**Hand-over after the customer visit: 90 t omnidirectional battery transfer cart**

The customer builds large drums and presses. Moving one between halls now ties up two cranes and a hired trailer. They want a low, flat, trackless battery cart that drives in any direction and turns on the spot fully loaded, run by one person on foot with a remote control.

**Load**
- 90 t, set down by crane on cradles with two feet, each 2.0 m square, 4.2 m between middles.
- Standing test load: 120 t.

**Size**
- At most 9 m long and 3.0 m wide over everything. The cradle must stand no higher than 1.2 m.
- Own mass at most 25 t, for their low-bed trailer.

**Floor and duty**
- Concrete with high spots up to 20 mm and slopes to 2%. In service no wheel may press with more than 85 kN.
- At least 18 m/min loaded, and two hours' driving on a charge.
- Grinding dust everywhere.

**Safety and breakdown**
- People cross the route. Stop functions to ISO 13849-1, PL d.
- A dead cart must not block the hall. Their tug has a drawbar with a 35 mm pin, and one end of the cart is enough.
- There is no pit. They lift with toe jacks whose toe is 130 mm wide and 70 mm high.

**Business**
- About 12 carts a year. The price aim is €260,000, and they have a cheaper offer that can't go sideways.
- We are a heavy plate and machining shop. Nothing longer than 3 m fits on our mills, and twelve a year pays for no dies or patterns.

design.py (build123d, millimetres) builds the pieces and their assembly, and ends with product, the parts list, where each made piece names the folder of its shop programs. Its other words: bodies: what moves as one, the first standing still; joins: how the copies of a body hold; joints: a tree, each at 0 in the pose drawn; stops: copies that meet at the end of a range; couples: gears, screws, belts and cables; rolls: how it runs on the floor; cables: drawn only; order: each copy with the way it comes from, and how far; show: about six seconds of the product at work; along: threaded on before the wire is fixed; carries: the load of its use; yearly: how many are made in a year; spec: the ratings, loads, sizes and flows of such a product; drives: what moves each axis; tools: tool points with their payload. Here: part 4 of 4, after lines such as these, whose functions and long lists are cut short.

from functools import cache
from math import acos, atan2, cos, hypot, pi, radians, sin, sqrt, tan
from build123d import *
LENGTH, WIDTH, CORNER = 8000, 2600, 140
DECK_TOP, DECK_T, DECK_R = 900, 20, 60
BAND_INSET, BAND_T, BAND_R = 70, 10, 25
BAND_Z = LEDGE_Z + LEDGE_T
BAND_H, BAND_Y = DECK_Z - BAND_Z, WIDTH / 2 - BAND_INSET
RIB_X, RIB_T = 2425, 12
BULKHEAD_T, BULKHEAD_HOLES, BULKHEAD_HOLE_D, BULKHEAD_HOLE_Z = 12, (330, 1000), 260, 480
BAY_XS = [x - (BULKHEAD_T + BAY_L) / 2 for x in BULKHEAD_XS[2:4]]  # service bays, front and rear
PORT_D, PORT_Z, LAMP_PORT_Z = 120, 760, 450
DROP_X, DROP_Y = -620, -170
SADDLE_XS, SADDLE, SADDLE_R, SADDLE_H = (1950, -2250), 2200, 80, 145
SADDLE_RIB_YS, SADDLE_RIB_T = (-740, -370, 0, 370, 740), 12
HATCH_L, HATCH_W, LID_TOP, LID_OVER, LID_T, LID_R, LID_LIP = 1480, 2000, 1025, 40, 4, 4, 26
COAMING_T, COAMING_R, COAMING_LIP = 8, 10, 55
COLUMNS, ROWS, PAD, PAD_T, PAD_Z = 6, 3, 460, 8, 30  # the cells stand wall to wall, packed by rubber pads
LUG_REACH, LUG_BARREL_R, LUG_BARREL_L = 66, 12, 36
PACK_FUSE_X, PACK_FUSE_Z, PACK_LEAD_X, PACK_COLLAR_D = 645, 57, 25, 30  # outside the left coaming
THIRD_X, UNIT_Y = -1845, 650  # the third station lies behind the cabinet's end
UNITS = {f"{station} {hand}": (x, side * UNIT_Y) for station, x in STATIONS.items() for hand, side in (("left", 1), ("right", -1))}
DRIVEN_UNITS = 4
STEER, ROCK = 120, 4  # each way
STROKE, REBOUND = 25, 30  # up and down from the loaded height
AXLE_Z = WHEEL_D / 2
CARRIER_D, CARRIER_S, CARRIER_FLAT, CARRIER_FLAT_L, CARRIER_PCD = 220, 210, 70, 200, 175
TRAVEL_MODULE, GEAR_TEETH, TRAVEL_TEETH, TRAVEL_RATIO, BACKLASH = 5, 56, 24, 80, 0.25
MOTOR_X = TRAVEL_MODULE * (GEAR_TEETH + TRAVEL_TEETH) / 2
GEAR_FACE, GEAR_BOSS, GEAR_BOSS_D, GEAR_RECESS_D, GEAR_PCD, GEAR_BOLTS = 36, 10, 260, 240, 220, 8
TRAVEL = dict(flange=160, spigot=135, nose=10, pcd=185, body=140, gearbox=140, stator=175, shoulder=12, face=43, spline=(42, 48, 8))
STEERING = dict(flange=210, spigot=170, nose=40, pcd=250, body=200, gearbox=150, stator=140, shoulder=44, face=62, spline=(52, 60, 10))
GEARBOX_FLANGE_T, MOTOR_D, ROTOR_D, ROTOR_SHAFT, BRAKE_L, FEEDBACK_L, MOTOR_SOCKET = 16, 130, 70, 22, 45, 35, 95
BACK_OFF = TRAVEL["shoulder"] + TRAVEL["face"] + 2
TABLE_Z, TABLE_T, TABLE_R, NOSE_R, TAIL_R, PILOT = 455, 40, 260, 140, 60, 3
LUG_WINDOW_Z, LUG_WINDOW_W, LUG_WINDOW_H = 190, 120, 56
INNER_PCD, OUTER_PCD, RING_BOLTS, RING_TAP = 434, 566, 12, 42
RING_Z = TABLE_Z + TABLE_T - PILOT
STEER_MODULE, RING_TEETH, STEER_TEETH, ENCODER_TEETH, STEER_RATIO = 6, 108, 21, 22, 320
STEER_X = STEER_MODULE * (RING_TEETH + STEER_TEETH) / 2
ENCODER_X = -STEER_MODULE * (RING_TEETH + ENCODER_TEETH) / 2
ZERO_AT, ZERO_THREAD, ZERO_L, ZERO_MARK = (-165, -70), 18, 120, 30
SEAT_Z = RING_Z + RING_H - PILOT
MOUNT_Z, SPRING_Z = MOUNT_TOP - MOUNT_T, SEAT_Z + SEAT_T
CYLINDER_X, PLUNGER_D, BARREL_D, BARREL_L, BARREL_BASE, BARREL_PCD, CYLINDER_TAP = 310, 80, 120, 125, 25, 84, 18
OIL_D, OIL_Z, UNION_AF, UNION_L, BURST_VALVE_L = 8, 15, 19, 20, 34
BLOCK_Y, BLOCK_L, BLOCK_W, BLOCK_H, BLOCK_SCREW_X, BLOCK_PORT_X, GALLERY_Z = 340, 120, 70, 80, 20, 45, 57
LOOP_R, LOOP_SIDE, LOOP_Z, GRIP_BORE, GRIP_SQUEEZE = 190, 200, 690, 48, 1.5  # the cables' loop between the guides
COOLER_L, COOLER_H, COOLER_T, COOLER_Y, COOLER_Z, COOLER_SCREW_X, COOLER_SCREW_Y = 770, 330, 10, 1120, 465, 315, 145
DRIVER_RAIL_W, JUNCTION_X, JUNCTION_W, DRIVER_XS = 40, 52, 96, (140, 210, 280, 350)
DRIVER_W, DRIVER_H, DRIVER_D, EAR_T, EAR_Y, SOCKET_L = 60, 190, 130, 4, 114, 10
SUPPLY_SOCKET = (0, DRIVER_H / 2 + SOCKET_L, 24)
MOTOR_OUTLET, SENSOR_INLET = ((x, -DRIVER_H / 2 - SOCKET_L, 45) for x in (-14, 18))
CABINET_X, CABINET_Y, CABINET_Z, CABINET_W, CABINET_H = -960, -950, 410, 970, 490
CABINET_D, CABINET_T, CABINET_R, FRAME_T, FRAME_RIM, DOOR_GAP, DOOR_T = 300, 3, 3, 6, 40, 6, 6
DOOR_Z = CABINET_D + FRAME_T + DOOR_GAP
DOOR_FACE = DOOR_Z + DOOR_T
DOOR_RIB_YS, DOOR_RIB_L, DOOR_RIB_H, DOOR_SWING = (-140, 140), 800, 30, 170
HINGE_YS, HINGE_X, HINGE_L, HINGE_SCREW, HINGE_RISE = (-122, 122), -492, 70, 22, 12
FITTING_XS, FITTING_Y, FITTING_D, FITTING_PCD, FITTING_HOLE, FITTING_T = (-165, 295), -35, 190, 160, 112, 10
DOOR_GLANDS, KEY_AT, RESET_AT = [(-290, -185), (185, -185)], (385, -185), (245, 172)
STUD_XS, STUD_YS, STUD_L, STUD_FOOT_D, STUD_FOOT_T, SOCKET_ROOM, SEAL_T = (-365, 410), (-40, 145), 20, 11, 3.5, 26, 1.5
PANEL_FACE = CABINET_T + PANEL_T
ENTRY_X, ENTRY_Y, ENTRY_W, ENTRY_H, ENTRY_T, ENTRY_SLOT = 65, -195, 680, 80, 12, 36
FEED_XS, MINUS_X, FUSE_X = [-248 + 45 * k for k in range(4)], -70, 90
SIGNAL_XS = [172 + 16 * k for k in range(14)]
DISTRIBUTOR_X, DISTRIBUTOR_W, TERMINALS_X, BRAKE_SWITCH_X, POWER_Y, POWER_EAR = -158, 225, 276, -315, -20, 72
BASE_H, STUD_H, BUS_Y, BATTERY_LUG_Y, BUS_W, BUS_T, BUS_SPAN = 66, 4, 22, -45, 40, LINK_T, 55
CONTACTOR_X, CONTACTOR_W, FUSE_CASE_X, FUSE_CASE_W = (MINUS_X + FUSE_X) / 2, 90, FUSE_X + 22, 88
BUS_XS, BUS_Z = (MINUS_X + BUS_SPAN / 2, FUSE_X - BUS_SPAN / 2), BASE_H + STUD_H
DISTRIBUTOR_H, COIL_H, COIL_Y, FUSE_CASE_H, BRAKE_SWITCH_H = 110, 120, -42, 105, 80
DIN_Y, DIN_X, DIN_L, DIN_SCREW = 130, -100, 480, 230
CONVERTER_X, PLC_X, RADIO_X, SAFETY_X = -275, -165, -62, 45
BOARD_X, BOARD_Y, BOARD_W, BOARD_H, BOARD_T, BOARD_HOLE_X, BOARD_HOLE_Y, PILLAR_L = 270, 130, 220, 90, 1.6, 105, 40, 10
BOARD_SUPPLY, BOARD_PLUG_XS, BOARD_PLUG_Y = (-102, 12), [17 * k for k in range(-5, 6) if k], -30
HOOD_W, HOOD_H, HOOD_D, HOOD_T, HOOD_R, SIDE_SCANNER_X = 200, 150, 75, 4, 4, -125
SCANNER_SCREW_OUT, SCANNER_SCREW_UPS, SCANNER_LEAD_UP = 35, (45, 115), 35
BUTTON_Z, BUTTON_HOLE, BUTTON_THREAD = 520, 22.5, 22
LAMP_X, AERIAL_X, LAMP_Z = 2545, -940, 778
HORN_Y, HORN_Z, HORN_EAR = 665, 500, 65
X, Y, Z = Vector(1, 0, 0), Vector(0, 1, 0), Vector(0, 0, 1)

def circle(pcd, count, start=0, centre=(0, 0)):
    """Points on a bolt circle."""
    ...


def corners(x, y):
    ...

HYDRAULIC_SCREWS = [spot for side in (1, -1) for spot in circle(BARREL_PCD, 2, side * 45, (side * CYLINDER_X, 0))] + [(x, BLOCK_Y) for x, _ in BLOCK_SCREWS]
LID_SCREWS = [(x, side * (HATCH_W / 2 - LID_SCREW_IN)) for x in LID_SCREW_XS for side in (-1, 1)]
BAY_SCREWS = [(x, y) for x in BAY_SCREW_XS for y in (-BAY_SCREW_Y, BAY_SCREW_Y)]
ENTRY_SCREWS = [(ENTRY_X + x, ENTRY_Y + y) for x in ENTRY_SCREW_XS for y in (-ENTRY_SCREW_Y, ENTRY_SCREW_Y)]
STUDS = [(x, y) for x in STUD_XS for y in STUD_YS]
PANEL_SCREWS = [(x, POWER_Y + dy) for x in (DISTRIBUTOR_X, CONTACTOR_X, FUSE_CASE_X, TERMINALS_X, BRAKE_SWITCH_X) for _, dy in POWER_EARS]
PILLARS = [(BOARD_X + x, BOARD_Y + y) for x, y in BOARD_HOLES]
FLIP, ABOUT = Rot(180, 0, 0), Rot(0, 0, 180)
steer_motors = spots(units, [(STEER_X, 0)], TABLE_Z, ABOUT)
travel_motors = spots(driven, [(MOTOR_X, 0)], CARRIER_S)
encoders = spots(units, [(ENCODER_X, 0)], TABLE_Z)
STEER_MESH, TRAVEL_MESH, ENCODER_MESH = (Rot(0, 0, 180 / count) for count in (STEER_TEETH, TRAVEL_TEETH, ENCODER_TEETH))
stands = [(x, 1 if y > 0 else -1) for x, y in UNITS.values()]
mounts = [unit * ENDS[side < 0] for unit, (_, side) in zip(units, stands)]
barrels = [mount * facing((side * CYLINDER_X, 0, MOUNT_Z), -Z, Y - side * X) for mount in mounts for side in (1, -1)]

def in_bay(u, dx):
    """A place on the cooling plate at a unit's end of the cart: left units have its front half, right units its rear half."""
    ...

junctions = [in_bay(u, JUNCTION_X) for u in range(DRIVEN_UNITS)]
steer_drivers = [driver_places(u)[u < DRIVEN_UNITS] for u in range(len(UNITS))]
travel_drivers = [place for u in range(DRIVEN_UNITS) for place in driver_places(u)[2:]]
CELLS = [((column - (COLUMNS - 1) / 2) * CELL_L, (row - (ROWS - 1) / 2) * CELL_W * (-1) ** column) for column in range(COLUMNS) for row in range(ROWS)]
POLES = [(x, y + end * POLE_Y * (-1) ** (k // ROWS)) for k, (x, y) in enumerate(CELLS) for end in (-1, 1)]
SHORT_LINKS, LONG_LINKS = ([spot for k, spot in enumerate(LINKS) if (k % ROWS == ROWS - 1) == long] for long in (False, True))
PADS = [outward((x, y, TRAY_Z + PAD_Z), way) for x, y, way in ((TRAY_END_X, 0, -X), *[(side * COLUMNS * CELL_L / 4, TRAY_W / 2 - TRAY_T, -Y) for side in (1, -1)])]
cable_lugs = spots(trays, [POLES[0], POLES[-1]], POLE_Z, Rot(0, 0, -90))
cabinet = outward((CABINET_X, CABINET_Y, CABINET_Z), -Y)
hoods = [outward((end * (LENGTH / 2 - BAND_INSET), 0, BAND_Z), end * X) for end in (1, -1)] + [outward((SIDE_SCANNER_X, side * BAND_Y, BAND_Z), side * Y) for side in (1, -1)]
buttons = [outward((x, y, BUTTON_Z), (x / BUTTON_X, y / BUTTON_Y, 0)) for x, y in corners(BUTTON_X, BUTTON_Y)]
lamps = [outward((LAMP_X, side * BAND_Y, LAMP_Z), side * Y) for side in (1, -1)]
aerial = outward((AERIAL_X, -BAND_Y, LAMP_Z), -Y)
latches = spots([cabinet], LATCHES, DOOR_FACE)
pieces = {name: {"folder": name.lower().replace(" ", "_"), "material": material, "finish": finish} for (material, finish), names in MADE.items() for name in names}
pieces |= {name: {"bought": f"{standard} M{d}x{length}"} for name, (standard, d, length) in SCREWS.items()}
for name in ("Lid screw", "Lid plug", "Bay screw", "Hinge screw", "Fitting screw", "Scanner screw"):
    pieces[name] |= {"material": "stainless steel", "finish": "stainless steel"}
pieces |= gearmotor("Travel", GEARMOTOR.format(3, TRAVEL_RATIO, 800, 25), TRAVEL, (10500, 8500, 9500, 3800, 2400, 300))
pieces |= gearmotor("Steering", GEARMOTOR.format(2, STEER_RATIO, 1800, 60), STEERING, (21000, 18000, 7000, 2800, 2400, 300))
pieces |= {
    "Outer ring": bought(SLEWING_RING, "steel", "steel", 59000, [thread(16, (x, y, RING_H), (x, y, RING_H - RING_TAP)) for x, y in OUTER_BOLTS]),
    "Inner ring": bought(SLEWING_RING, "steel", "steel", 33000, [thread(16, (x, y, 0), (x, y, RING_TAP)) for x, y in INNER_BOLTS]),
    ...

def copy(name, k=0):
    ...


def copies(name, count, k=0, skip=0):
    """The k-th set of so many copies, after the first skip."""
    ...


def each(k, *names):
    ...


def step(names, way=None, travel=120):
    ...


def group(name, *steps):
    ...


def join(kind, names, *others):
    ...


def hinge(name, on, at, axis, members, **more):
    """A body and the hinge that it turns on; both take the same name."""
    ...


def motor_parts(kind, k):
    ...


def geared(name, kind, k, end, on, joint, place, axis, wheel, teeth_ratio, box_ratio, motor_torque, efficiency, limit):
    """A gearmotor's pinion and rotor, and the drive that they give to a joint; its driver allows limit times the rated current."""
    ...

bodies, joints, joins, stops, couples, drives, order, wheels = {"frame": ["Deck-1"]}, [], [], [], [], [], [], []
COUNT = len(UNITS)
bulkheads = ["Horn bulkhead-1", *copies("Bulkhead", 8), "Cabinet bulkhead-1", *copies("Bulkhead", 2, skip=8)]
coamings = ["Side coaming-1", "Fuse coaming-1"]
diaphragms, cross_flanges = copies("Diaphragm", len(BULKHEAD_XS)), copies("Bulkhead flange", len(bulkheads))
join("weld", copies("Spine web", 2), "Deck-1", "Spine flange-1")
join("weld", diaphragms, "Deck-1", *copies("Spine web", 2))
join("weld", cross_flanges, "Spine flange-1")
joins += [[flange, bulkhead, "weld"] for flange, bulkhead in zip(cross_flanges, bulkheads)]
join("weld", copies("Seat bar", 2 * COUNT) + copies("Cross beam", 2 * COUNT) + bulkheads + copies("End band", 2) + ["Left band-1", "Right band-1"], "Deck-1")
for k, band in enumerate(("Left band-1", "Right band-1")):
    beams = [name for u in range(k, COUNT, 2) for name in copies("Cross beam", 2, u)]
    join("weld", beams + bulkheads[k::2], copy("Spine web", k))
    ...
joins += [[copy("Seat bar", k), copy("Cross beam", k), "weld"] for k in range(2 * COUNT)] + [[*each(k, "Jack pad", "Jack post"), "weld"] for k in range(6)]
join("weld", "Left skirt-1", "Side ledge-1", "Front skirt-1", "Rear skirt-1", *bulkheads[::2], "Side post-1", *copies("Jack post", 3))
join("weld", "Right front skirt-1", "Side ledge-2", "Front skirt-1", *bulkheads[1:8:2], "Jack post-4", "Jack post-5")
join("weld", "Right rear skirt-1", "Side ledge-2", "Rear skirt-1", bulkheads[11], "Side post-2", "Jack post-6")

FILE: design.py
join("weld", copies("Cabinet rail", 2), bulkheads[7], bulkheads[9])
join("weld", copies("Driver rail", 2), bulkheads[4], "Side post-1")
join("weld", copies("Driver rail", 2, 1), bulkheads[6], bulkheads[8])
join("weld", coamings + copies("End coaming", 2), "Deck-1")
order += [
    step("Deck-1"), step(diaphragms, -Z, 800), step("Spine web-1", Y), step("Spine web-2", -Y),
    step(copies("Seat bar", 2 * COUNT), -Z, 800), step(copies("Cross beam", 2 * COUNT), -Z, 800), step("Spine flange-1", -Z),
    step(bulkheads[::2], Y, 1300), step(bulkheads[1::2], -Y, 1300), step(cross_flanges, -Z), step(copies("Cabinet rail", 2), -Y, 500),
    step("Left band-1", Y), step("Right band-1", -Y), step("End band-1", X, 400), step("End band-2", -X, 400),
    step("Side ledge-1", Y, 200), step("Side ledge-2", -Y, 200), step("End ledge-1", X, 400), step("End ledge-2", -X, 400),
    step(["Band rib-1", "Scanner hood-3"], Y), step(["Band rib-2", "Scanner hood-4"], -Y), step("Scanner hood-1", X), step("Scanner hood-2", -X),
    step(copies("Jack post", 6), -Z, 650), step(copies("Jack pad", 6), -Z), step(copies("Side post", 2), -Z, 650), step(copies("Driver rail", 4), Y, 300),
    step("Left skirt-1", Y), step(["Right front skirt-1", "Right rear skirt-1"], -Y), step("Front skirt-1", X, 400), step("Rear skirt-1", -X, 400),
    step(coamings, Z, 200), step(copies("End coaming", 2), Z, 200),
]

# Fittings go onto the painted frame.
join("glue", "Data plate-1", "Right front skirt-1")
order += [step("Data plate-1", -Y), step(copy("Grommet", COUNT), Z, 200)]
join("press", copy("Grommet", COUNT), "Deck-1")
for k, hood in enumerate(hoods):
    out = Plane(hood)
    join("press", copy("Lead grommet", k), ("End band-1", "End band-2", "Left band-1", "Right band-1")[k])
    order += [step(copy("Lead grommet", k), out.z_dir), step(each(k, "Scanner", "Scanner head"), out.z_dir), step(copies("Scanner shim", 4, k), out.z_dir),
              step(copies("Scanner screw", 2, 2 * k), out.x_dir, 30), step(copies("Scanner screw", 2, 2 * k + 1), -out.x_dir, 30)]
for k, (name, place) in enumerate(zip(copies("Stop button", 4) + copies("Marker lamp", 2) + ["Aerial-1"], [*buttons, *lamps, aerial])):
    order += [step(name, Plane(place).z_dir), step(copy("Panel nut", k), -Plane(place).z_dir, 50)]
order += [{"put": ["Horn-1"], "path": [[10, 0, 0], [0, 360, 0], [0, 0, -600]]}, step(copies("Horn screw", 2), X, 30),
          {"put": ["Earthing strap-1"], "path": [[-10, 0, 0], [0, 0, -150]]}, step(copies("Strap screw", 2), -X, 30)]

for k, out in enumerate((Y, -Y)):
    liners = copies("Grommet", COUNT)[k::2] + [copy("Lead grommet", len(hoods) + k)]
    join("press", liners, copy("Spine web", k))
    order.append({"put": liners, "path": [list(out * 100), [0, 0, -900]]})

# Each service bay takes a cooling plate with its junction boxes and drivers through the skirt.
for k in range(len(BAY_XS)):
    cases = copies("Junction box", 2, k) + copies("Steering driver", 2, k) + copies("Steering driver", 2, k, DRIVEN_UNITS) + copies("Travel driver", 4, k)
    ears = [name for skip in range(3) for name in copies("Driver screw", 4, k, 8 * skip)] + copies("Driver screw", 8, k, 24)
    order += [step(group(f"drivers {k + 1}", step(copy("Cooling plate", k)), step(cases, Y, 150), step(ears, Y, 150)), Y, 300),
              step(copies("Cooler screw", 4, k), Y, 250), step(copy("Service cover", k), Y), step(copies("Bay screw", len(BAY_SCREWS), k), Y)]

for u, (name, (x, y)) in enumerate(UNITS.items()):
    is_driven = u < DRIVEN_UNITS
    seat, table, axle = f"{name} suspension", f"{name} steering", f"{name} rocker"
    pins, sleeves, bushes, washers, bosses = (copies(piece, 4, u) for piece in ("Guide pin", "Guide sleeve", "Guide bush", "Rebound washer", "Pin boss"))
    outer_bolts, inner_bolts = copies("Ring bolt", RING_BOLTS, u), copies("Ring bolt", RING_BOLTS, COUNT + u)
    blocks, hinge_lugs, webs, thrusts = copies("Steering stop", 3, u), copies("Hinge lug", 2, u), copies("Stop web", 2, u), copies("Thrust washer", 2, u)
    liners, plungers, upper_grip, lower_grip = copies("Window grommet", 2, u), copies("Cylinder plunger", 2, u), copy("Cable grip", u), copy("Cable grip", COUNT + u)

    # Suspension. The oil of its corner carries it, and the floor moves it.
    bodies[seat] = each(u, "Spring seat", "Outer ring") + bosses + pins + plungers + washers + copies("Rebound bolt", 4, u) + outer_bolts + blocks[:2]
    joints.append({"name": seat, "type": "slide", "on": "frame", "moves": seat, "at": [x, y, SPRING_Z], "axis": list(Z), "range": [-REBOUND, STROKE], "holds_by": "load"})
    stops += [{"joint": seat, "at": STROKE, "between": [bosses[0], sleeves[0]]}, {"joint": seat, "at": -REBOUND, "between": [washers[0], copy("Mounting plate", u)]}]
    join("weld", blocks[:2] + bosses, copy("Spring seat", u))
    join("rests", plungers, copy("Spring seat", u))
    join("weld", sleeves, copy("Mounting plate", u))
    join("press", upper_grip, copy("Mounting plate", u))
    joins += [[inner, outer, "press"] for inner, outer in zip(pins + bushes, bosses + sleeves)]
    mount = group(f"{name} mount", step(copy("Mounting plate", u)), step(sleeves, -Z), step(bushes, Z, 200), step(upper_grip, -Z),
                  step(copy("Valve block", u), -Z), step(copies("Cylinder barrel", 2, u), -Z), step(copies("Cylinder screw", len(HYDRAULIC_SCREWS), u), Z),
                  step(copy("Accumulator", u), stands[u][1] * Y))

    # Steering. A driven unit also turns its two wheels against each other as it steers.
    hinge(table, seat, (x, y, RING_Z), Z, each(u, "Turntable", "Inner ring", "Angle encoder", "Zero switch", "Zero switch nut", "Rocker pin", "Keeper") + motor_parts("Steering", u)[:4]
          + hinge_lugs + liners + webs + thrusts + inner_bolts + blocks[2:] + copies("Gearbox bolt", 4, u) + copies("Encoder screw", 3, u) + copies("Keeper screw", 2, u)
          + [lower_grip, copy("Grease nipple", u)], range=[-STEER, STEER])
    geared(table, "Steering", u, u, table, table, steer_motors[u], Z, copy("Outer ring", u), RING_TEETH / STEER_TEETH, STEER_RATIO, 6.4, 0.8, 1.5)
    hinge(f"{name} encoder", table, encoders[u].position, Z, each(u, "Encoder shaft", "Encoder pinion", "Set screw"))
    couples.append({"follows": f"{name} encoder", "drive": table, "ratio": RING_TEETH / ENCODER_TEETH, "between": each(u, "Encoder pinion", "Outer ring")})
    join("weld", hinge_lugs + webs + blocks[2:], copy("Turntable", u))
    join("weld", webs, *hinge_lugs)
    joins += [[liner, lug, "press"] for liner, lug in zip(liners, hinge_lugs)]
    join("press", lower_grip, copy("Turntable", u))
    turntable = group(
        f"{name} turntable", step(copy("Turntable", u)), step(hinge_lugs, -Z), step(webs, -Z, 300), step(blocks[2], Z), step(lower_grip, Z),
        step(liners[0], X, 60), step(liners[1], -X, 60), step(copy("Grease nipple", u), -Z),
        step(each(u, "Angle encoder", "Encoder shaft"), -Z, 300), step(copies("Encoder screw", 3, u), -Z), step(copy("Encoder pinion", u), Z),
        step(copy("Set screw", u), Plane(ENCODER_MESH * ABOUT).x_dir, 30), step(copy("Zero switch", u), -Z, 300), step(copy("Zero switch nut", u), -Z, 30),
        step(motor_parts("Steering", u), -Z, 400), step(copies("Gearbox bolt", 4, u), -Z),
        step(copy("Steering pinion", u), Z), step(copy("Pinion washer", u), Z), step(copy("Pinion bolt", u), Z))

    hinge(axle, table, (x, y, AXLE_Z), X, each(u, "Carrier", "Rocker bush"), range=[-ROCK, ROCK], holds_by="load")
    stops += [{"joint": axle, "at": at, "between": [copy("Carrier", u), web]} for at, web in zip((ROCK, -ROCK), webs)]
    join("press", copy("Rocker bush", u), copy("Carrier", u))
    carrier = group(f"{name} carrier", step(copy("Carrier", u)), step(copy("Rocker bush", u), X, 200))
    drive_steps, wheel_steps, motor_steps = [], [], []
    for w, hand, out in ((2 * u, "left", Y), (2 * u + 1, "right", -Y)):
        wheel, gear_bolts = f"{name} unit's {hand} wheel", copies("Gear bolt", GEAR_BOLTS * is_driven, w)
        bodies[axle] += each(w, "Inner cone", "Outer cone", "Locknut")
        hinge(wheel, axle, (x, y, AXLE_Z), Y, each(w, "Hub", "Tyre band", "Tread", "Inner cup", "Outer cup", "Hub seal", "Cover ring", "Hub cover") + copies("Cover screw", 6, w))
        wheels.append([wheel, copy("Tread", w)])
        join("press", each(w, "Tyre band", "Inner cup", "Outer cup", "Hub seal"), copy("Hub", w))
        hub_steps = [step(copy("Hub", w)), step(each(w, "Tyre band", "Tread"), out, 300), step(each(w, "Inner cone", "Inner cup"), -out),
                     step(each(w, "Outer cone", "Outer cup"), out), step(copy("Hub seal", w), -out)]
        if is_driven:
            flange_bolts, plate_bolts, nipple = copies("Flange bolt", 4, w), copies("Motor plate bolt", 6, w), copy("Grease nipple", COUNT + w)
            bodies[wheel] += each(w, "Wheel gear", "Felt ring") + gear_bolts
            bodies[axle] += each(w, "Motor plate", "Gear guard", "Case lid") + motor_parts("Travel", w)[:4] + flange_bolts + plate_bolts + [nipple]
            geared(f"{name} unit's {hand} travel", "Travel", w, COUNT + w, axle, wheel, travel_motors[w], Y, copy("Wheel gear", w), -GEAR_TEETH / TRAVEL_TEETH, TRAVEL_RATIO, 9.55, 0.9, 2)
            join("weld", each(w, "Motor plate", "Case lid"), copy("Gear guard", w))
            join("glue", copy("Felt ring", w), copy("Tyre band", w))
            motor = group(f"{name} {hand} gearmotor", step(motor_parts("Travel", w)), step(copy("Travel pinion", w), out),
                          step(copy("Pinion washer", COUNT + w), out), step(copy("Pinion bolt", COUNT + w), out))
            drive = group(f"{name} {hand} drive", step(copy("Motor plate", w)), step(copy("Gear guard", w), out), step(copy("Case lid", w), out), step(nipple, -out))
            drive_steps += [step(drive, out, 320), step(plate_bolts, out, 320)]
            motor_steps += [{"put": [motor], "path": [list(-out * BACK_OFF), list(-Z * 400)]}, {"put": flange_bolts[:2], "path": [list(-out * 40), list(-Z * 30), list(out.cross(Z) * 600)]},
                            {"put": flange_bolts[2:], "path": [list(-out * 40), list(Z * 30), list(out.cross(Z) * 600)]}]
            hub_steps += [step(copy("Felt ring", w), -out), step(copy("Wheel gear", w), -out), step(gear_bolts, -out)]
        wheel_steps += [step(group(f"{name} {hand} hub", *hub_steps), out, 320), step(copy("Locknut", w), out), step(copy("Cover ring", w), out),
                        step(copy("Hub cover", w), out), step(copies("Cover screw", 6, w), out)]

    unit = group(
        f"{name} unit", step(copy("Spring seat", u)), step(blocks[:2], -Z), step(bosses, Z), step(pins, -Z, 300), step(each(u, "Outer ring", "Inner ring"), -Z), step(outer_bolts, Z, 250),
        step(turntable, -Z, 200), step(inner_bolts, -Z, 400), step(carrier, -Z, 300), step(thrusts, -Z, 250), step(copy("Rocker pin", u), -X, 600),
        {"put": [copy("Keeper", u)], "path": [[0, 0, 15], [-450, 0, 0]]}, step(copies("Keeper screw", 2, u), -X, 400), *drive_steps, *wheel_steps, *motor_steps,
        step(plungers, Z), step(mount, Z, 250), step(washers, Z), step(copies("Rebound bolt", 4, u), Z), step(copies("Seat shim", 2, u), Z))
    order += [step(unit, -Z, 900), step(copies("Unit bolt", 8, u), -Z, 800)]

# Cabinet
join("weld", "Cabinet shell-1", "Cabinet side-1", "Bevelled side-1", "Door frame-1", *copies("Panel stud", 4))
join("weld", ["Cabinet side-1", "Bevelled side-1"], "Door frame-1")
join("weld", copies("Door rib", 2), "Door-1")
join("glue", "Door gasket-1", "Door frame-1")
on_rail = ["Safety controller-1", "Radio receiver-1", "PLC-1", "Converter-1"]
join("clamp", on_rail, "DIN rail-1")
fittings = ["Charging socket-1", "Pendant socket-1", "Key switch-1", "Reset button-1", *copies("Door gland", 2)]
door_nuts, LATCH_NAMES = copies("Panel nut", 6, 0, 7), ("lower latch", "upper latch")
hinge("door", "frame", (cabinet * Pos(HINGE_X, 0, DOOR_FACE + HINGE_RISE)).position, -Z,
      ["Door-1", *fittings, *door_nuts] + copies("Door rib", 2) + copies("Door leaf", 2) + copies("Latch housing", 2) + copies("Fitting screw", 12) + copies("Hinge screw", 4),
      range=[0, DOOR_SWING], after={name: 90 for name in LATCH_NAMES}, holds_by=["Latch cam-1", "Door frame-1"])
for k, name in enumerate(LATCH_NAMES):
    hinge(name, "door", latches[k].position, -Y, each(k, "Latch spindle", "Latch cam", "Latch screw"), range=[0, 90], holds_by=[copy("Latch cam", k), "Door frame-1"])
box = group("cabinet", step("Cabinet shell-1"), step(copies("Panel stud", 4), -Y), step("Cabinet side-1", X), step("Bevelled side-1", -X), step("Door frame-1", -Y),
            step("Door gasket-1", -Y), step("Cable entry-1", Y), step(copies("Entry screw", len(ENTRY_SCREWS)), Y),
            {"put": copies("Entry nut", len(ENTRY_SCREWS)), "path": [[0, -30, 0], [0, 0, 100], [0, -400, 0]]})
panel = group("back plate", step("Back plate-1"), step("DIN rail-1", -Y), step(copies("Rail screw", 2), -Y),
              *[step(name, -X, 550) for name in on_rail],
              step(["Distributor-1", "Contactor-1", "Main fuse-1", "Terminal strip-1", "Brake switch-1"], -Y, 150), step(copies("Panel screw", len(PANEL_SCREWS)), -Y, 150),
              step(copies("Busbar", 2), -Y), step(copies("Pole bolt", 4, skip=2 * len(POLES)), -Y),
              step(copies("Board pillar", len(PILLARS)), -Y), step("Fuse board-1", -Y), step(copies("Board screw", len(PILLARS)), -Y))
door = group("fitted door", step("Door-1"), step(copies("Door rib", 2), Y), step(fittings, -Y), step(copies("Fitting screw", 12), -Y),
             *[step(each(k, "Latch housing", "Latch spindle"), -Y) for k in range(2)], step(door_nuts, Y), step(copies("Latch cam", 2), Y), step(copies("Latch screw", 2), Y))
order += [step(box, -Y, 450), *[step(each(k, "Seal ring", "Seal lip"), -Y, 400) for k in range(4)], step(copies("Cabinet bolt", 4), -Y, 400),
          step(panel, -Y, 450), step(copies("Stud nut", 4), -Y, 400),
          step(copies("Cable lug", 2, 2), -Y, 400), step(copies("Pole bolt", 2, skip=2 * len(POLES) + 4), -Y, 400), {"put": [door], "path": [[-28, 0, 0], [0, -200, 0]]},
          *[step(each(k, "Frame leaf", "Door leaf"), -Y) for k in range(2)], step(copies("Hinge screw", 8), -Y)]

# Battery, hatch and saddles
for k in range(2):
    cells, ribs, pads = copies("Cell", len(CELLS), k), copies("Tray rib", COLUMNS, k), copies("Cell pad", 2 * len(PADS), k)
    join("weld", copies("Tray end", 2, k) + ribs, copy("Battery tray", k))
    joins += [[pad, copy("Battery tray", k) if n % len(PADS) else copy("Tray end", 2 * k + n // len(PADS)), "glue"] for n, pad in enumerate(pads)]
    join("rests", cells, copy("Battery tray", k))
    battery = group(f"battery {k + 1}", step(copy("Battery tray", k)), step(copies("Tray end", 2, k), Z, 600), step(ribs, -Z), step(pads, Z, 600),
                    step(cells[::2], Z, 650), step(cells[1::2], Z, 650),
                    step(copies("Short link", len(SHORT_LINKS), k) + copies("Long link", len(LONG_LINKS), k) + copies("Cable lug", 2, k), Z), step(copies("Pole bolt", len(POLES), k), Z))
    order += [step(battery, Z, 700), step(copies("Tray bolt", 4, k), Z, 200)]
order += [step("Pack fuse-1", Y), step(copies("Panel screw", 2, 0, len(PANEL_SCREWS)), Y)]
join("weld", copies("Lid rib", 2) + copies("Lid boss", 4), "Hatch lid-1")
order += [step(group("lid", step("Hatch lid-1"), step(copies("Lid rib", 2) + copies("Lid boss", 4), -Z)), Z),
          step(copies("Lid screw", len(LID_SCREWS)) + copies("Lid plug", 4), Z)]
for k in range(2):
    rims, ribs, feet = copies("Saddle rim", 2, k), copies("Saddle rib", len(SADDLE_RIB_YS), k), copies("Saddle foot", 4, k)
    join("weld", rims + ribs, copy("Saddle plate", k))
    join("weld", feet[:2], rims[0])
    join("weld", feet[2:], rims[1])
    join("glue", copy("Saddle mat", k), copy("Saddle plate", k))
    saddle = group(f"saddle {k + 1}", step(copy("Saddle plate", k)), step(ribs, -Z), step(rims[0], -Z), step(rims[1], -Z), step(feet, -Z), step(copy("Saddle mat", k), Z))
    order += [step(saddle, Z, 200), step(copies("Saddle bolt", 4, k), Z, 200)]

# ---------------------------------------------------------------- Electrics
# 72 V rail: 36 cells in series, 800 Ah, not earthed to the frame. An 800 A pull-out fuse between the two trays, outside the coaming,
#   splits the battery with the load aboard. Plus runs on 150 mm2 (125 deg C) to the 500 A fuse switch, and on 40 x 6 busbars through
#   the contactor to the distributor; minus goes straight to its negative bar. Travel takes 384 A at its rating, 440 A on a low battery and
#   770 A for three seconds; steering takes 256 A at its rating and is done at a crawl: the PLC keeps the lasting sum under 500 A.
#   The charging socket lies across the battery on 35 mm2, behind a 125 A fuse; its pilot contact bars the drives.
# Four corner feeds, 2 x 35 mm2, 125 A fuse each: distributor to junction box, 96 A in travel or 64 A in steering, 290 A for three seconds.
#   Each driver hangs on a 63 A fuse in its junction box, by one lead with 72 V, 24 V, CAN, both channels of safe torque off and the
#   brake release line. It holds its motor under the peak current, and cuts a stall off after three seconds.
# Travel motors, 8 x 3 kW, 48 A, 96 A peak: a 60 A driver each; one 10 mm2 hybrid cable carries phases, brake and encoder.
# Steering motors, 8 x 2 kW, 32 A, 48 A peak, which is the torque limit of the ring's teeth: a 40 A driver each, on a 6 mm2 hybrid cable.
#   The angle encoder and the zero switch of a unit share a Y-plug and one lead to its steering driver's inputs.
#   A unit's cables are rated for 180 degrees of twist a metre. Only two grips hold them, in mounting plate and turntable; the 1.3 m
#   between lie free in a loop, which takes the 120 degrees of steering and the stroke. The loop is drawn as it lies at 0
# 24 V rail: control fuse, key switch, 480 W converter and brake switch, 20 A, to the fuse board. Its ten branches: PLC, radio, safety
#   controller; and by the terminal strip the scanners, the horn, the pendant (1 or 2 A each, on 0.5 mm2), and four junction boxes
#   (5 A each, on 1.5 mm2) with their four brakes (0.8 A each, from their drivers' brake outputs) and, at the front, a lamp.
# Stop circuit, ISO 13849 PL d: the safety controller tests each pair of channels with pulses of its own. The four buttons lie in series
#   on one pair; the radio's stop relay and the pendant's stop button have a pair each, and the key switch says which of the two counts
#   and drives. Its outputs feed the contactor's coil, whose mirror contact it reads back, and both safe-torque-off lines; without them
#   the drives are dead and the brakes shut. They come back only when the reset button on the door is pressed and let go.
# Speed and direction, PL d: each driver reads its motor's safety encoder and sends safe speed and direction, and each angle encoder
#   its safe angle, over CANopen Safety to the safety controller, which has its own tap on the bus. It checks each angle against that
#   unit's steering motor, and the eight driven wheels against each other. The PLC has no say in the scanners.
# Each scanner has its own pair of inputs and of field outputs. All four count, save one that the safe encoders show the cart moving
#   away from, so it can always back off. The short fields for docking hold only under a safe 0.05 m/s. A mismatch, a lost message or
#   overspeed stops the cart. The beams lie 0.8 m up and pass over a person who is down: as the cart has no contact edge, it moves
#   only while its operator, who walks ahead of it, holds the remote's lever.
# Recovery: a flat battery is charged where it stands. The pendant socket also takes an outside 24 V, 20 A, and the brake switch in
#   the cabinet has three positions. Run: the converter feeds the fuse board. Outside: the socket does, and the cart drives on with a
#   failed converter. Tow: the contactor is barred, and the socket feeds only the brake release line, through the pendant's held
#   button, which frees all sixteen brakes (13 A). The cart is then moved by a drawbar in the eye at its rear, with 22 to 32 kN.
# Each line below is one cable with all its cores. The ties that hold the fixed runs every 400 mm are left undrawn

BEND = 3.1  # radius of a cable's bends, in its diameters
LANE_Y, BUNDLE_Z, LOW_LANE_Z, OVER_MOUNT, BAY_LEVEL, HALF_PITCH = 28, 340, 670, 850, 240, 10
cables = []


def cable(d, *route, finish="black rubber", thickest=0, radius=0):
    """A cable through corner points, rounded at each; a name among them says which body carries the points after it."""
    body, points = "frame", []
    for item in route:
        if isinstance(item, str):
            body = item
        else:
            points.append((body, Vector(item)))
    ways = [(b - a).normalized() for (_, a), (_, b) in zip(points, points[1:])]
    through = [(*points[0], ways[0])]
    for (body, corner), before, after in zip(points[1:], ways, ways[1:]):
        reach = (radius or BEND * max(d, thickest)) * tan(radians(before.get_angle(after)) / 2)
        through += [(body, corner - before * reach, before), (body, corner + after * reach, after)] if reach > 1 else [(body, corner, after)]
    through.append((*points[-1], ways[-1]))
    cables.append({"d": d, "finish": finish, "through": [[body, [round(n, 1) for n in at], [round(n, 3) for n in way]] for body, at, way in through]})


def inside(*points):
    """Points in the cabinet's own coordinates."""
    return [(cabinet * Pos(point)).position for point in points]


def entering(x, depth, y=POWER_Y - 60):
    """From a terminal or lug of the lower row, out through the cable entry."""
    return inside((x, y, depth), (x, ENTRY_Y, depth), (x, ENTRY_Y, -130))


def trunk(x, depth, z, spine_x, lane_y, *terminal_y):
    """From the cabinet, on a level of its own, through the rear slot to a lane in the spine."""
    return entering(x, depth, *terminal_y) + [(CABINET_X + x, -680, z), (spine_x, -200, z), (spine_x, lane_y, z)]


def abreast(line, offset):
    """The corners of a cable that keeps its place in a bundle, from those of the bundle's middle."""
    points, offset = [Vector(point) for point in line], Vector(offset)
    ways = [(b - a).normalized() for a, b in zip(points, points[1:])]
    route = [points[0] + offset]
    for corner, before, after in zip(points[1:], ways, ways[1:]):
        mitre = (before + after).normalized()
        route.append(corner + offset - before * offset.dot(mitre) / before.dot(mitre))
        offset -= mitre * 2 * offset.dot(mitre)
    return route + [points[-1] + offset]


def up_into(case, socket, z=BAY_LEVEL):
    """Under a cooling plate and up into a socket."""
    end = (case * Pos(socket)).position
    return [(end.X, COOLER_Y - 60, z), (end.X, end.Y, z), end]


def bridge(a, b, height, d=6):
    cable(d, *inside(a, (*a[:2], height), (*b[:2], height), b), finish="grey plastic")


ORANGE_SHEATH, RED_SHEATH = "#e06a10 plastic", "#b02018 plastic"
THROUGH_LUG, MOTOR_TOP, SENSOR_Z = AXLE_Z + LUG_WINDOW_Z - 5, AXLE_Z + MOTOR_SOCKET, TABLE_Z - 58
TRAVEL_SOCKET_Y = CARRIER_S - TRAVEL["gearbox"] - TRAVEL["stator"] / 2
STEER_SOCKET_Z = TABLE_Z - STEERING["gearbox"] - STEERING["stator"] / 2
LOOP = [(0, 0), (-LOOP_R, 0), (-LOOP_R, LOOP_SIDE / 2), (-LOOP_SIDE / 2, LOOP_R), (LOOP_SIDE / 2, LOOP_R), (LOOP_R, LOOP_SIDE / 2),
        (LOOP_R, -LOOP_SIDE / 2), (LOOP_SIDE / 2, -LOOP_R), (0, -LOOP_R)]

for u, (name, (x, y)) in enumerate(UNITS.items()):
    side, ahead, table, axle, is_driven = stands[u][1], 1 if x > 0 else -1, f"{name} steering", f"{name} rocker", u < DRIVEN_UNITS
    lane, lane_z, riser = side * LANE_Y, LOW_LANE_Z if is_driven else PORT_Z, BAY_XS[x < 0] + side * 220 + ahead * (50 if is_driven else -50)

    # The bundle, from the turntable: round the loop, over the mounting plate, along the spine and across to the service bay
    line = [(x, y, RING_Z), *[(x + side * dx, y + side * dy, LOOP_Z) for dx, dy in LOOP], (x, y - side * LOOP_R, OVER_MOUNT),
            (x, side * 230, OVER_MOUNT), (x, side * 140, PORT_Z), (x, lane, PORT_Z), *[(x - ahead * 200, lane, PORT_Z), (x - ahead * 400, lane, lane_z)] * is_driven,
            (riser, lane, lane_z), (riser, lane, BUNDLE_Z), (riser, 450, BUNDLE_Z), (riser, 620, BAY_LEVEL), (riser, 720, BAY_LEVEL)]

    def to_unit(d, driver, socket, quarter, *below, **more):
        """One cable of the bundle, which fans out on a level of its own at the bay, and leaves the turntable by a lug's window."""
        dx, dy = (HALF_PITCH * n for n in quarter)
        grip, *run = abreast(line, (dx, dy, 0))
        z = BAY_LEVEL + 2 * (run[-1].Z - BAY_LEVEL) + run[-1].X - riser
        cable(d, *up_into(driver, socket, z)[::-1], (run[-1].X, 830, z), *run[::-1], table, grip, *below, thickest=18, **more)

    to_unit(16, steer_drivers[u], MOTOR_OUTLET, (1, 1), (x + HALF_PITCH, y + HALF_PITCH, THROUGH_LUG), (x + 215, y + HALF_PITCH, THROUGH_LUG),
            (x + STEER_X, y + 165, THROUGH_LUG - 45), (x + STEER_X, y + 165, STEER_SOCKET_Z), (x + STEER_X, y + MOTOR_SOCKET, STEER_SOCKET_Z), finish=ORANGE_SHEATH)
    to_unit(7, steer_drivers[u], SENSOR_INLET, (-1, -1), (x - HALF_PITCH, y - HALF_PITCH, SENSOR_Z), (x - 200, y - HALF_PITCH, SENSOR_Z),
            (x - 280, y + 3.5, SENSOR_Z), (x + ENCODER_X + 45, y + 3.5, SENSOR_Z))
    cable(5, table, (x + ZERO_AT[0], y + ZERO_AT[1], SEAT_Z + PILOT - 4 - ZERO_L), (x + ZERO_AT[0], y + ZERO_AT[1], SENSOR_Z),
          (x - 295, y - 3.5, SENSOR_Z), (x + ENCODER_X + 45, y - 3.5, SENSOR_Z))
    for end, driver in zip((1, -1), travel_drivers[2 * u:2 * u + 2]):
        to_unit(18, driver, MOTOR_OUTLET, (end, -end), (x + end * HALF_PITCH, y - end * HALF_PITCH, THROUGH_LUG), axle,
                (x + end * MOTOR_X, y + end * TRAVEL_SOCKET_Y, THROUGH_LUG), (x + end * MOTOR_X, y + end * TRAVEL_SOCKET_Y, MOTOR_TOP), finish=ORANGE_SHEATH)

# Feed and control cable of each corner, and the leads from its junction box to its four drivers
FEED_INLET, CONTROL_INLET, LAMP_OUTLET = ((x, -DRIVER_H / 2, 45) for x in (22, -8, -30))
for u, (junction, slot) in enumerate(zip(junctions, (3, 2, 1, 0))):
    x, side = stands[u]
    for d, start, y, depth, socket, heights, turn in ((26, FEED_XS[slot], POWER_Y, 100, FEED_INLET, (275, 225), -120), (12, SIGNAL_XS[slot], POWER_Y - 60, 52, CONTROL_INLET, (305, 250), 20)):
        z, (foot_x, _, _) = heights[x < 0], up_into(junction, socket)[0]
        way = trunk(start, depth, z, foot_x, 0, y)[:-1] if x < 0 else [*trunk(start, depth, z, BAY_XS[1] + turn + 20 * side, -20 * side, y), (foot_x, -20 * side, z)]
        cable(d, *way, (foot_x, 200, z), *up_into(junction, socket))
    for k, dx in enumerate(DRIVER_XS):
        start, end = (junction * Pos(side * 25, DRIVER_H / 2, SUPPLY_SOCKET[2] + 30 * k)).position, (in_bay(u, dx) * Pos(SUPPLY_SOCKET)).position
        cable(16, start, start + Z * (SOCKET_L + 52), end + Z * 52, end)

# Battery
plus, left_end, right_start, minus = ((lug * Pos(LUG_REACH, 0, LUG_BARREL_R)).position for lug in cable_lugs)
for lug_end, side, lane in ((left_end, 1, 675), (right_start, -1, 705)):
    collar, z = PACK_FUSE_X - side * PACK_LEAD_X, lug_end.Z
    cable(21, lug_end, (lug_end.X, side * 140, z), (lane, side * 140, z), (lane, 780, z), (collar, 900, z), (collar, HATCH_W / 2 - 2 * COAMING_T, z))
for start, side, lug_end, finish in ((FUSE_X, 1, plus, RED_SHEATH), (MINUS_X, -1, minus, "black rubber")):
    x, y = DROP_X + side * 18, DROP_Y + side * 18
    cable(21, *entering(start, PANEL_FACE + BUS_Z + LUG_BARREL_R, BATTERY_LUG_Y - LUG_REACH)[:-1], (CABINET_X + start, -800, CABINET_Z + ENTRY_Y), (CABINET_X + start, -800, 540 - side * 20),
          (x, y, 540 - side * 20), (x, y, lug_end.Z), (-430, side * 140, lug_end.Z), (lug_end.X, side * 140, lug_end.Z), lug_end, finish=finish)

# Scanners, horn, lamps and aerial
SCANNER_Z, SIGNAL_LEVEL, STOP_LANE_Z = BAND_Z + SCANNER_LEAD_UP, 400, 500


def along_spine(slot, lane_z, end_x):
    """From the terminal strip into the spine, and along its middle."""
    x = CABINET_X + SIGNAL_XS[slot]
    return [*trunk(SIGNAL_XS[slot], 52, SIGNAL_LEVEL, x, 0), (x, 0, lane_z), (end_x, 0, lane_z)]


for end, slot in ((1, 9), (-1, 8)):
    cable(8, *along_spine(slot, STOP_LANE_Z + 60, end * 3400), (end * 3700, 0, SCANNER_Z), (end * (LENGTH / 2 - BAND_INSET + 8), 0, SCANNER_Z))
for side, slot, junction in ((1, 6, junctions[0]), (-1, 13, junctions[1])):
    way = trunk(SIGNAL_XS[slot], 52, SIGNAL_LEVEL, BAY_XS[1] + 70, 200) if side > 0 else entering(SIGNAL_XS[slot], 52)
    cable(8, *way, (-540, side * 380, BULKHEAD_HOLE_Z), (-390, side * 380, BULKHEAD_HOLE_Z), (-390, side * 950, SCANNER_Z),
          (SIDE_SCANNER_X, side * 1020, SCANNER_Z), (SIDE_SCANNER_X, side * (BAND_Y + 8), SCANNER_Z))
    start = up_into(junction, LAMP_OUTLET, 225)[::-1]
    x, z = start[-1][0], LAMP_PORT_Z - side * 6
    cable(6, *start, (x, 4, 225), (x, 4, z), (LAMP_X - 60, 0, z), (LAMP_X, side * 30, LAMP_PORT_Z),
          (LAMP_X, side * 200, LAMP_PORT_Z), (LAMP_X, side * 1100, LAMP_Z), (LAMP_X, side * (BAND_Y - 45), LAMP_Z))
cable(8, *along_spine(10, STOP_LANE_Z + 30, 3920), (3920, 250, STOP_LANE_Z + 30), (3820, 500, HORN_Z), (3820, HORN_Y - 45, HORN_Z))
cable(6, *entering(SIGNAL_XS[12], 52), (CABINET_X + SIGNAL_XS[12], -800, LAMP_Z), (AERIAL_X, -1050, LAMP_Z), (AERIAL_X, 45 - BAND_Y, LAMP_Z))


def at_button(k, dz):
    """Along the end skirt and into the back of a stop button."""
    x, y = corners(3960, 900)[k]
    return [(x, y, BUTTON_Z + 22 * dz), (buttons[k] * Pos(0, dz, -110)).position, (buttons[k] * Pos(0, dz, -45)).position]


# Stop loop: cabinet, front right, front left, rear left, rear right, cabinet
for end, slot, k in ((1, 11, 3), (-1, 7, 2)):
    cable(8, *along_spine(slot, STOP_LANE_Z, end * 3960), *at_button(k, -4.5), finish="yellow plastic")
cable(8, *at_button(3, 4.5)[::-1], *at_button(0, 4.5), finish="yellow plastic")
cable(8, *at_button(1, 4.5)[::-1], *at_button(2, 4.5), finish="yellow plastic")
past_risers = [(x, y, STOP_LANE_Z - 20) for x, y in ((3960, 0), (-480, 0), (-560, -10), (-730, -10), (-810, 0), (-3960, 0))]
cable(8, *at_button(0, -4.5)[::-1], *past_risers, *at_button(1, -4.5), finish="yellow plastic")

# In the cabinet: the converter's minus, and the brake switch's leads to converter, fuse board, safety controller and terminal strip
BOARD_TOP, STRIP_TOP, LOW_FACE, HIGH_FACE, SWITCH_FACE = (PANEL_FACE + z for z in (PILLAR_L + BOARD_T, 60, 86, 121, BRAKE_SWITCH_H))
UPPER, LOWER = DIN_Y + 35, DIN_Y - 35
bridge((FEED_XS[0] - 8, POWER_Y + 50, PANEL_FACE + DISTRIBUTOR_H), (CONVERTER_X + 15, LOWER, HIGH_FACE), 155)
bridge((BRAKE_SWITCH_X - 18, POWER_Y + 45, SWITCH_FACE), (CONVERTER_X - 20, LOWER - 5, HIGH_FACE), 166, 10)
bridge((BRAKE_SWITCH_X, POWER_Y + 48, SWITCH_FACE), (BOARD_X + BOARD_SUPPLY[0], BOARD_Y + BOARD_SUPPLY[1], BOARD_TOP), 178, 10)
bridge((BRAKE_SWITCH_X + 18, POWER_Y + 32, SWITCH_FACE), (SAFETY_X - 40, LOWER, HIGH_FACE), 162)
bridge((BRAKE_SWITCH_X, POWER_Y - 40, SWITCH_FACE), (SIGNAL_XS[5], POWER_Y - 25, STRIP_TOP), 158, 10)

# The fused branches: PLC, radio receiver, safety controller, and seven to the terminal strip
plugs = [(BOARD_X + x, BOARD_Y + BOARD_PLUG_Y, BOARD_TOP) for x in BOARD_PLUG_XS]
for plug, end, height in zip(plugs, ((PLC_X + 20, UPPER, LOW_FACE), (RADIO_X + 10, UPPER, LOW_FACE), (SAFETY_X + 50, UPPER, HIGH_FACE)), (150, 158, 166)):
    bridge(plug, end, height)
for plug, slot in zip(plugs[3:], (0, 1, 2, 3, 5, 9, 10)):
    bridge(plug, (SIGNAL_XS[slot], POWER_Y + 50, STRIP_TOP), 100)

# Commands and CAN; then the safety controller's leads to radio, PLC, contactor, safe torque off, CAN, pendant, scanners and stop loop
bridge((RADIO_X - 10, UPPER, LOW_FACE), (PLC_X + 50, UPPER, LOW_FACE), 125)
bridge((RADIO_X - 10, LOWER, LOW_FACE), (SIGNAL_XS[12], POWER_Y - 52, STRIP_TOP), 143)
bridge((PLC_X, LOWER, LOW_FACE), (SIGNAL_XS[0], POWER_Y - 50, STRIP_TOP), 146, 10)
bridge((SAFETY_X - 55, LOWER, HIGH_FACE), (RADIO_X + 10, LOWER, LOW_FACE), 155)
bridge((SAFETY_X - 55, UPPER, HIGH_FACE), (PLC_X + 40, LOWER, LOW_FACE), 168)
bridge((SAFETY_X - 5, LOWER, HIGH_FACE), (CONTACTOR_X + 10, COIL_Y + 15, PANEL_FACE + COIL_H), 155)
for dx, slot, y in ((6, 1, -10), (18, 2, 24), (31, 5, 15), (44, 8, 22), (57, 11, 32)):
    bridge((SAFETY_X + dx, LOWER, HIGH_FACE), (SIGNAL_XS[slot], POWER_Y + y, STRIP_TOP), 166, 7)


# The door's leads are tied at the top of its hinge side, and again opposite in the cabinet. Between the ties each hangs free in a
# loop 0.6 to 0.7 m long, of which the door takes less than 0.45 m at 170 degrees.
SAG_Y, LOOM_SLANT, THICK_DEPTH, THIN_DEPTH = -190, 0.72, 192, 212


def over_hinge(d, lane, high, depth, on_door, terminal, finish="grey plastic"):
    """Up the door and along it to its lane, through the loop, and at that depth over the panel to its terminal."""
    x, y, out = on_door[-1]
    back = lane + LOOM_SLANT * (out - depth)
    across = [(terminal[0], high, depth)] if terminal[1] < high - 2 * BEND * d else []
    cable(d, "door", *inside(*on_door, *[(x, high, out)] * (y != high), (lane, high, out)),
          "frame", *inside((lane, SAG_Y, out), (back, SAG_Y, depth), (back, high, depth), *across, (*terminal[:2], depth), terminal), finish=finish)


KEY_BACK, THIN_OUT, SOCKET_TOP, SOCKET_DEPTH = DOOR_FACE - 45, 250, FITTING_Y + 51, DOOR_FACE - 47
FUSE_TOP, FUSE_TAP_X = PANEL_FACE + FUSE_CASE_H, FUSE_CASE_X + FUSE_CASE_W / 4
over_hinge(6, -432, RESET_AT[1], THIN_DEPTH, [(*RESET_AT, KEY_BACK), (*RESET_AT, THIN_OUT)], (SAFETY_X + 10, UPPER + 4, HIGH_FACE))
# The key switch: its selector contacts to the safety controller, the lead to the converter, and the one from the control fuse
for k, terminal in enumerate(((SAFETY_X - 25, UPPER - 4, HIGH_FACE), (CONVERTER_X, DIN_Y + 22, HIGH_FACE - 8), (FUSE_TAP_X + 12, POWER_Y + 45, FUSE_TOP))):
    over_hinge(6, -424 + 8 * k, 160 - 8 * k, THIN_DEPTH, [(KEY_AT[0] + 7 - 7 * k, KEY_AT[1], z) for z in (KEY_BACK, THIN_OUT)], terminal)
# The leads that hang on the door: the pendant's, and the charging socket's pilot
for lead, gland, out, lane, high, slot in (
        ([(FITTING_XS[1] + 78, FITTING_Y + 45, DOOR_FACE + 20), (FITTING_XS[1] + 141, FITTING_Y + 81, DOOR_FACE + 20),
          (FITTING_XS[1] + 125, FITTING_Y - 70, DOOR_FACE + 30), (FITTING_XS[1] + 20, FITTING_Y - 150, DOOR_FACE + 46)], DOOR_GLANDS[1], 262, -402, 130, 5),
        ([(FITTING_XS[0], FITTING_Y - 90, DOOR_FACE + 20), (FITTING_XS[0], FITTING_Y - 122, DOOR_FACE + 20)], DOOR_GLANDS[0], 253, -380, 114, 4)):
    over_hinge(12, lane, high, THICK_DEPTH, [*lead, (*gland, DOOR_FACE + 46), (*gland, out)], (SIGNAL_XS[slot], POWER_Y - 52, STRIP_TOP), "#5a5c58 plastic")
# The charging socket, to the charge fuse and to the negative bar
over_hinge(14, -362, 97, THICK_DEPTH, [(FITTING_XS[0] + 20, SOCKET_TOP, SOCKET_DEPTH)], (FUSE_TAP_X - 8, POWER_Y - 45, FUSE_TOP), RED_SHEATH)
over_hinge(14, -343, 80, THICK_DEPTH, [(FITTING_XS[0] - 20, SOCKET_TOP, SOCKET_DEPTH)], (sum(FEED_XS[1:3]) / 2, POWER_Y + 10, PANEL_FACE + DISTRIBUTOR_H), "black rubber")
# The door's bond, from a lug under a flange screw to one under a nut of the back plate
bond = circle(FITTING_PCD, 6, 0, (FITTING_XS[0], FITTING_Y))[3]
over_hinge(5, -328, 62, 145, [(*bond, DOOR_Z), (*bond, SOCKET_DEPTH)], (*STUDS[1], CABINET_T + STUD_L), "green plastic")


# ---------------------------------------------------------------- Hydraulics
# Four closed circuits, one for each corner: the four cylinders and two accumulators of a driven unit and of the idle one next to it.
# They are filled to ride height through a valve block, by hand pump at a wheel window, and the cart has no pump of its own.
# Empty they hold about 17 bar, and with 90 t 118 bar in front and 135 behind; the accumulators then let the cart down by 8 to 13.
# Within the stroke, the two units of a corner bear the same on any floor; the accumulators take the floor's twist and the crane's jolt.
# The hoses are DN8 to EN 857 2SC, 350 bar, least bend radius 85. None of them moves, and each leaves its unions straight, for the ferrules.

HOSE_D, HOSE_Z, LINK_HOSE_Y, LINK_HOSE_Z = 15, MOUNT_Z - OIL_Z, UNIT_Y + 450, 660
HOSE_BEND, FERRULE_RUN, HOSE_KNEE_Y = 90, 60, 180
for k, barrel in enumerate(barrels):
    side, mount = 1 - 2 * (k % 2), mounts[k // 2]
    ends = [(mount * Pos(side * BLOCK_PORT_X, y, HOSE_Z)).position for y in (HOSE_KNEE_Y, BLOCK_Y - BLOCK_W / 2 - UNION_L)]
    cable(HOSE_D, *[(barrel * Pos(BARREL_D / 2 + BURST_VALVE_L + run, 0, OIL_Z)).position for run in (0, FERRULE_RUN)], *ends, radius=HOSE_BEND)


def link_hose_end(u, toward):
    """From a valve block's end port, round the guide and out under the cross beam."""
    x, side = stands[u]
    port = [(x + toward * dx, side * (UNIT_Y + BLOCK_Y), MOUNT_Z - GALLERY_Z) for dx in (BLOCK_L / 2 + UNION_L, 150)]
    return [*port, (x + toward * 330, side * LINK_HOSE_Y, LINK_HOSE_Z)]


for u in range(DRIVEN_UNITS):
    x, side = stands[u]
    inward = -1 if x > 0 else 1
    through_bulkhead = [(RIB_X + dx, side * y, z) for dx, y, z in ((200, LINK_HOSE_Y, LINK_HOSE_Z), (50, 1040, 550), (-50, 1040, 550), (-180, LINK_HOSE_Y, LINK_HOSE_Z))]
    cable(HOSE_D, *link_hose_end(u, inward), *through_bulkhead * (x > 0), *link_hose_end(DRIVEN_UNITS + u, -inward)[::-1], radius=HOSE_BEND)


# ---------------------------------------------------------------- The cart at work

def steered(angle):
    """All units at one angle, or each square to its line from the cart's middle, to spin on the spot."""
    spin = {name: round(-90 + 180 / pi * acos(x / sqrt(x * x + y * y)) * (1 if y > 0 else -1) + 180 * (y < 0)) for name, (x, y) in UNITS.items()}
    return {f"{name} steering": spin[name] if angle == "spin" else angle for name in UNITS}


product = {
    "name": "90 t omnidirectional battery transfer cart",
    "yearly": 12,
    "pieces": pieces, "bodies": bodies, "joins": joins, "joints": joints, "stops": stops, "couples": couples,
    "drives": drives, "cables": cables, "order": order,
    "rolls": {"along": list(X), "wheels": wheels},
    "tools": [{"on": "Deck-1", "at": [sum(SADDLE_XS) / 2, 0, DECK_TOP + SADDLE_H], "payload_kg": 90000}],
    "carries": [{"on": copies("Saddle mat", 2), "newtons": 883000}],
    "show": [
        {"move": {"roll": 1500}, "seconds": 2},
        {"move": steered(90), "seconds": 1},
        {"move": steered("spin"), "seconds": 1},
        {"move": steered(0), "seconds": 1},
        {"move": {"roll": 0}, "seconds": 2},
    ],
    "spec": {"size": [LENGTH, WIDTH, DECK_TOP + SADDLE_H], "grams": 20_000_000, "volts": 72, "watts": 40000, "run_hours": 2},
}
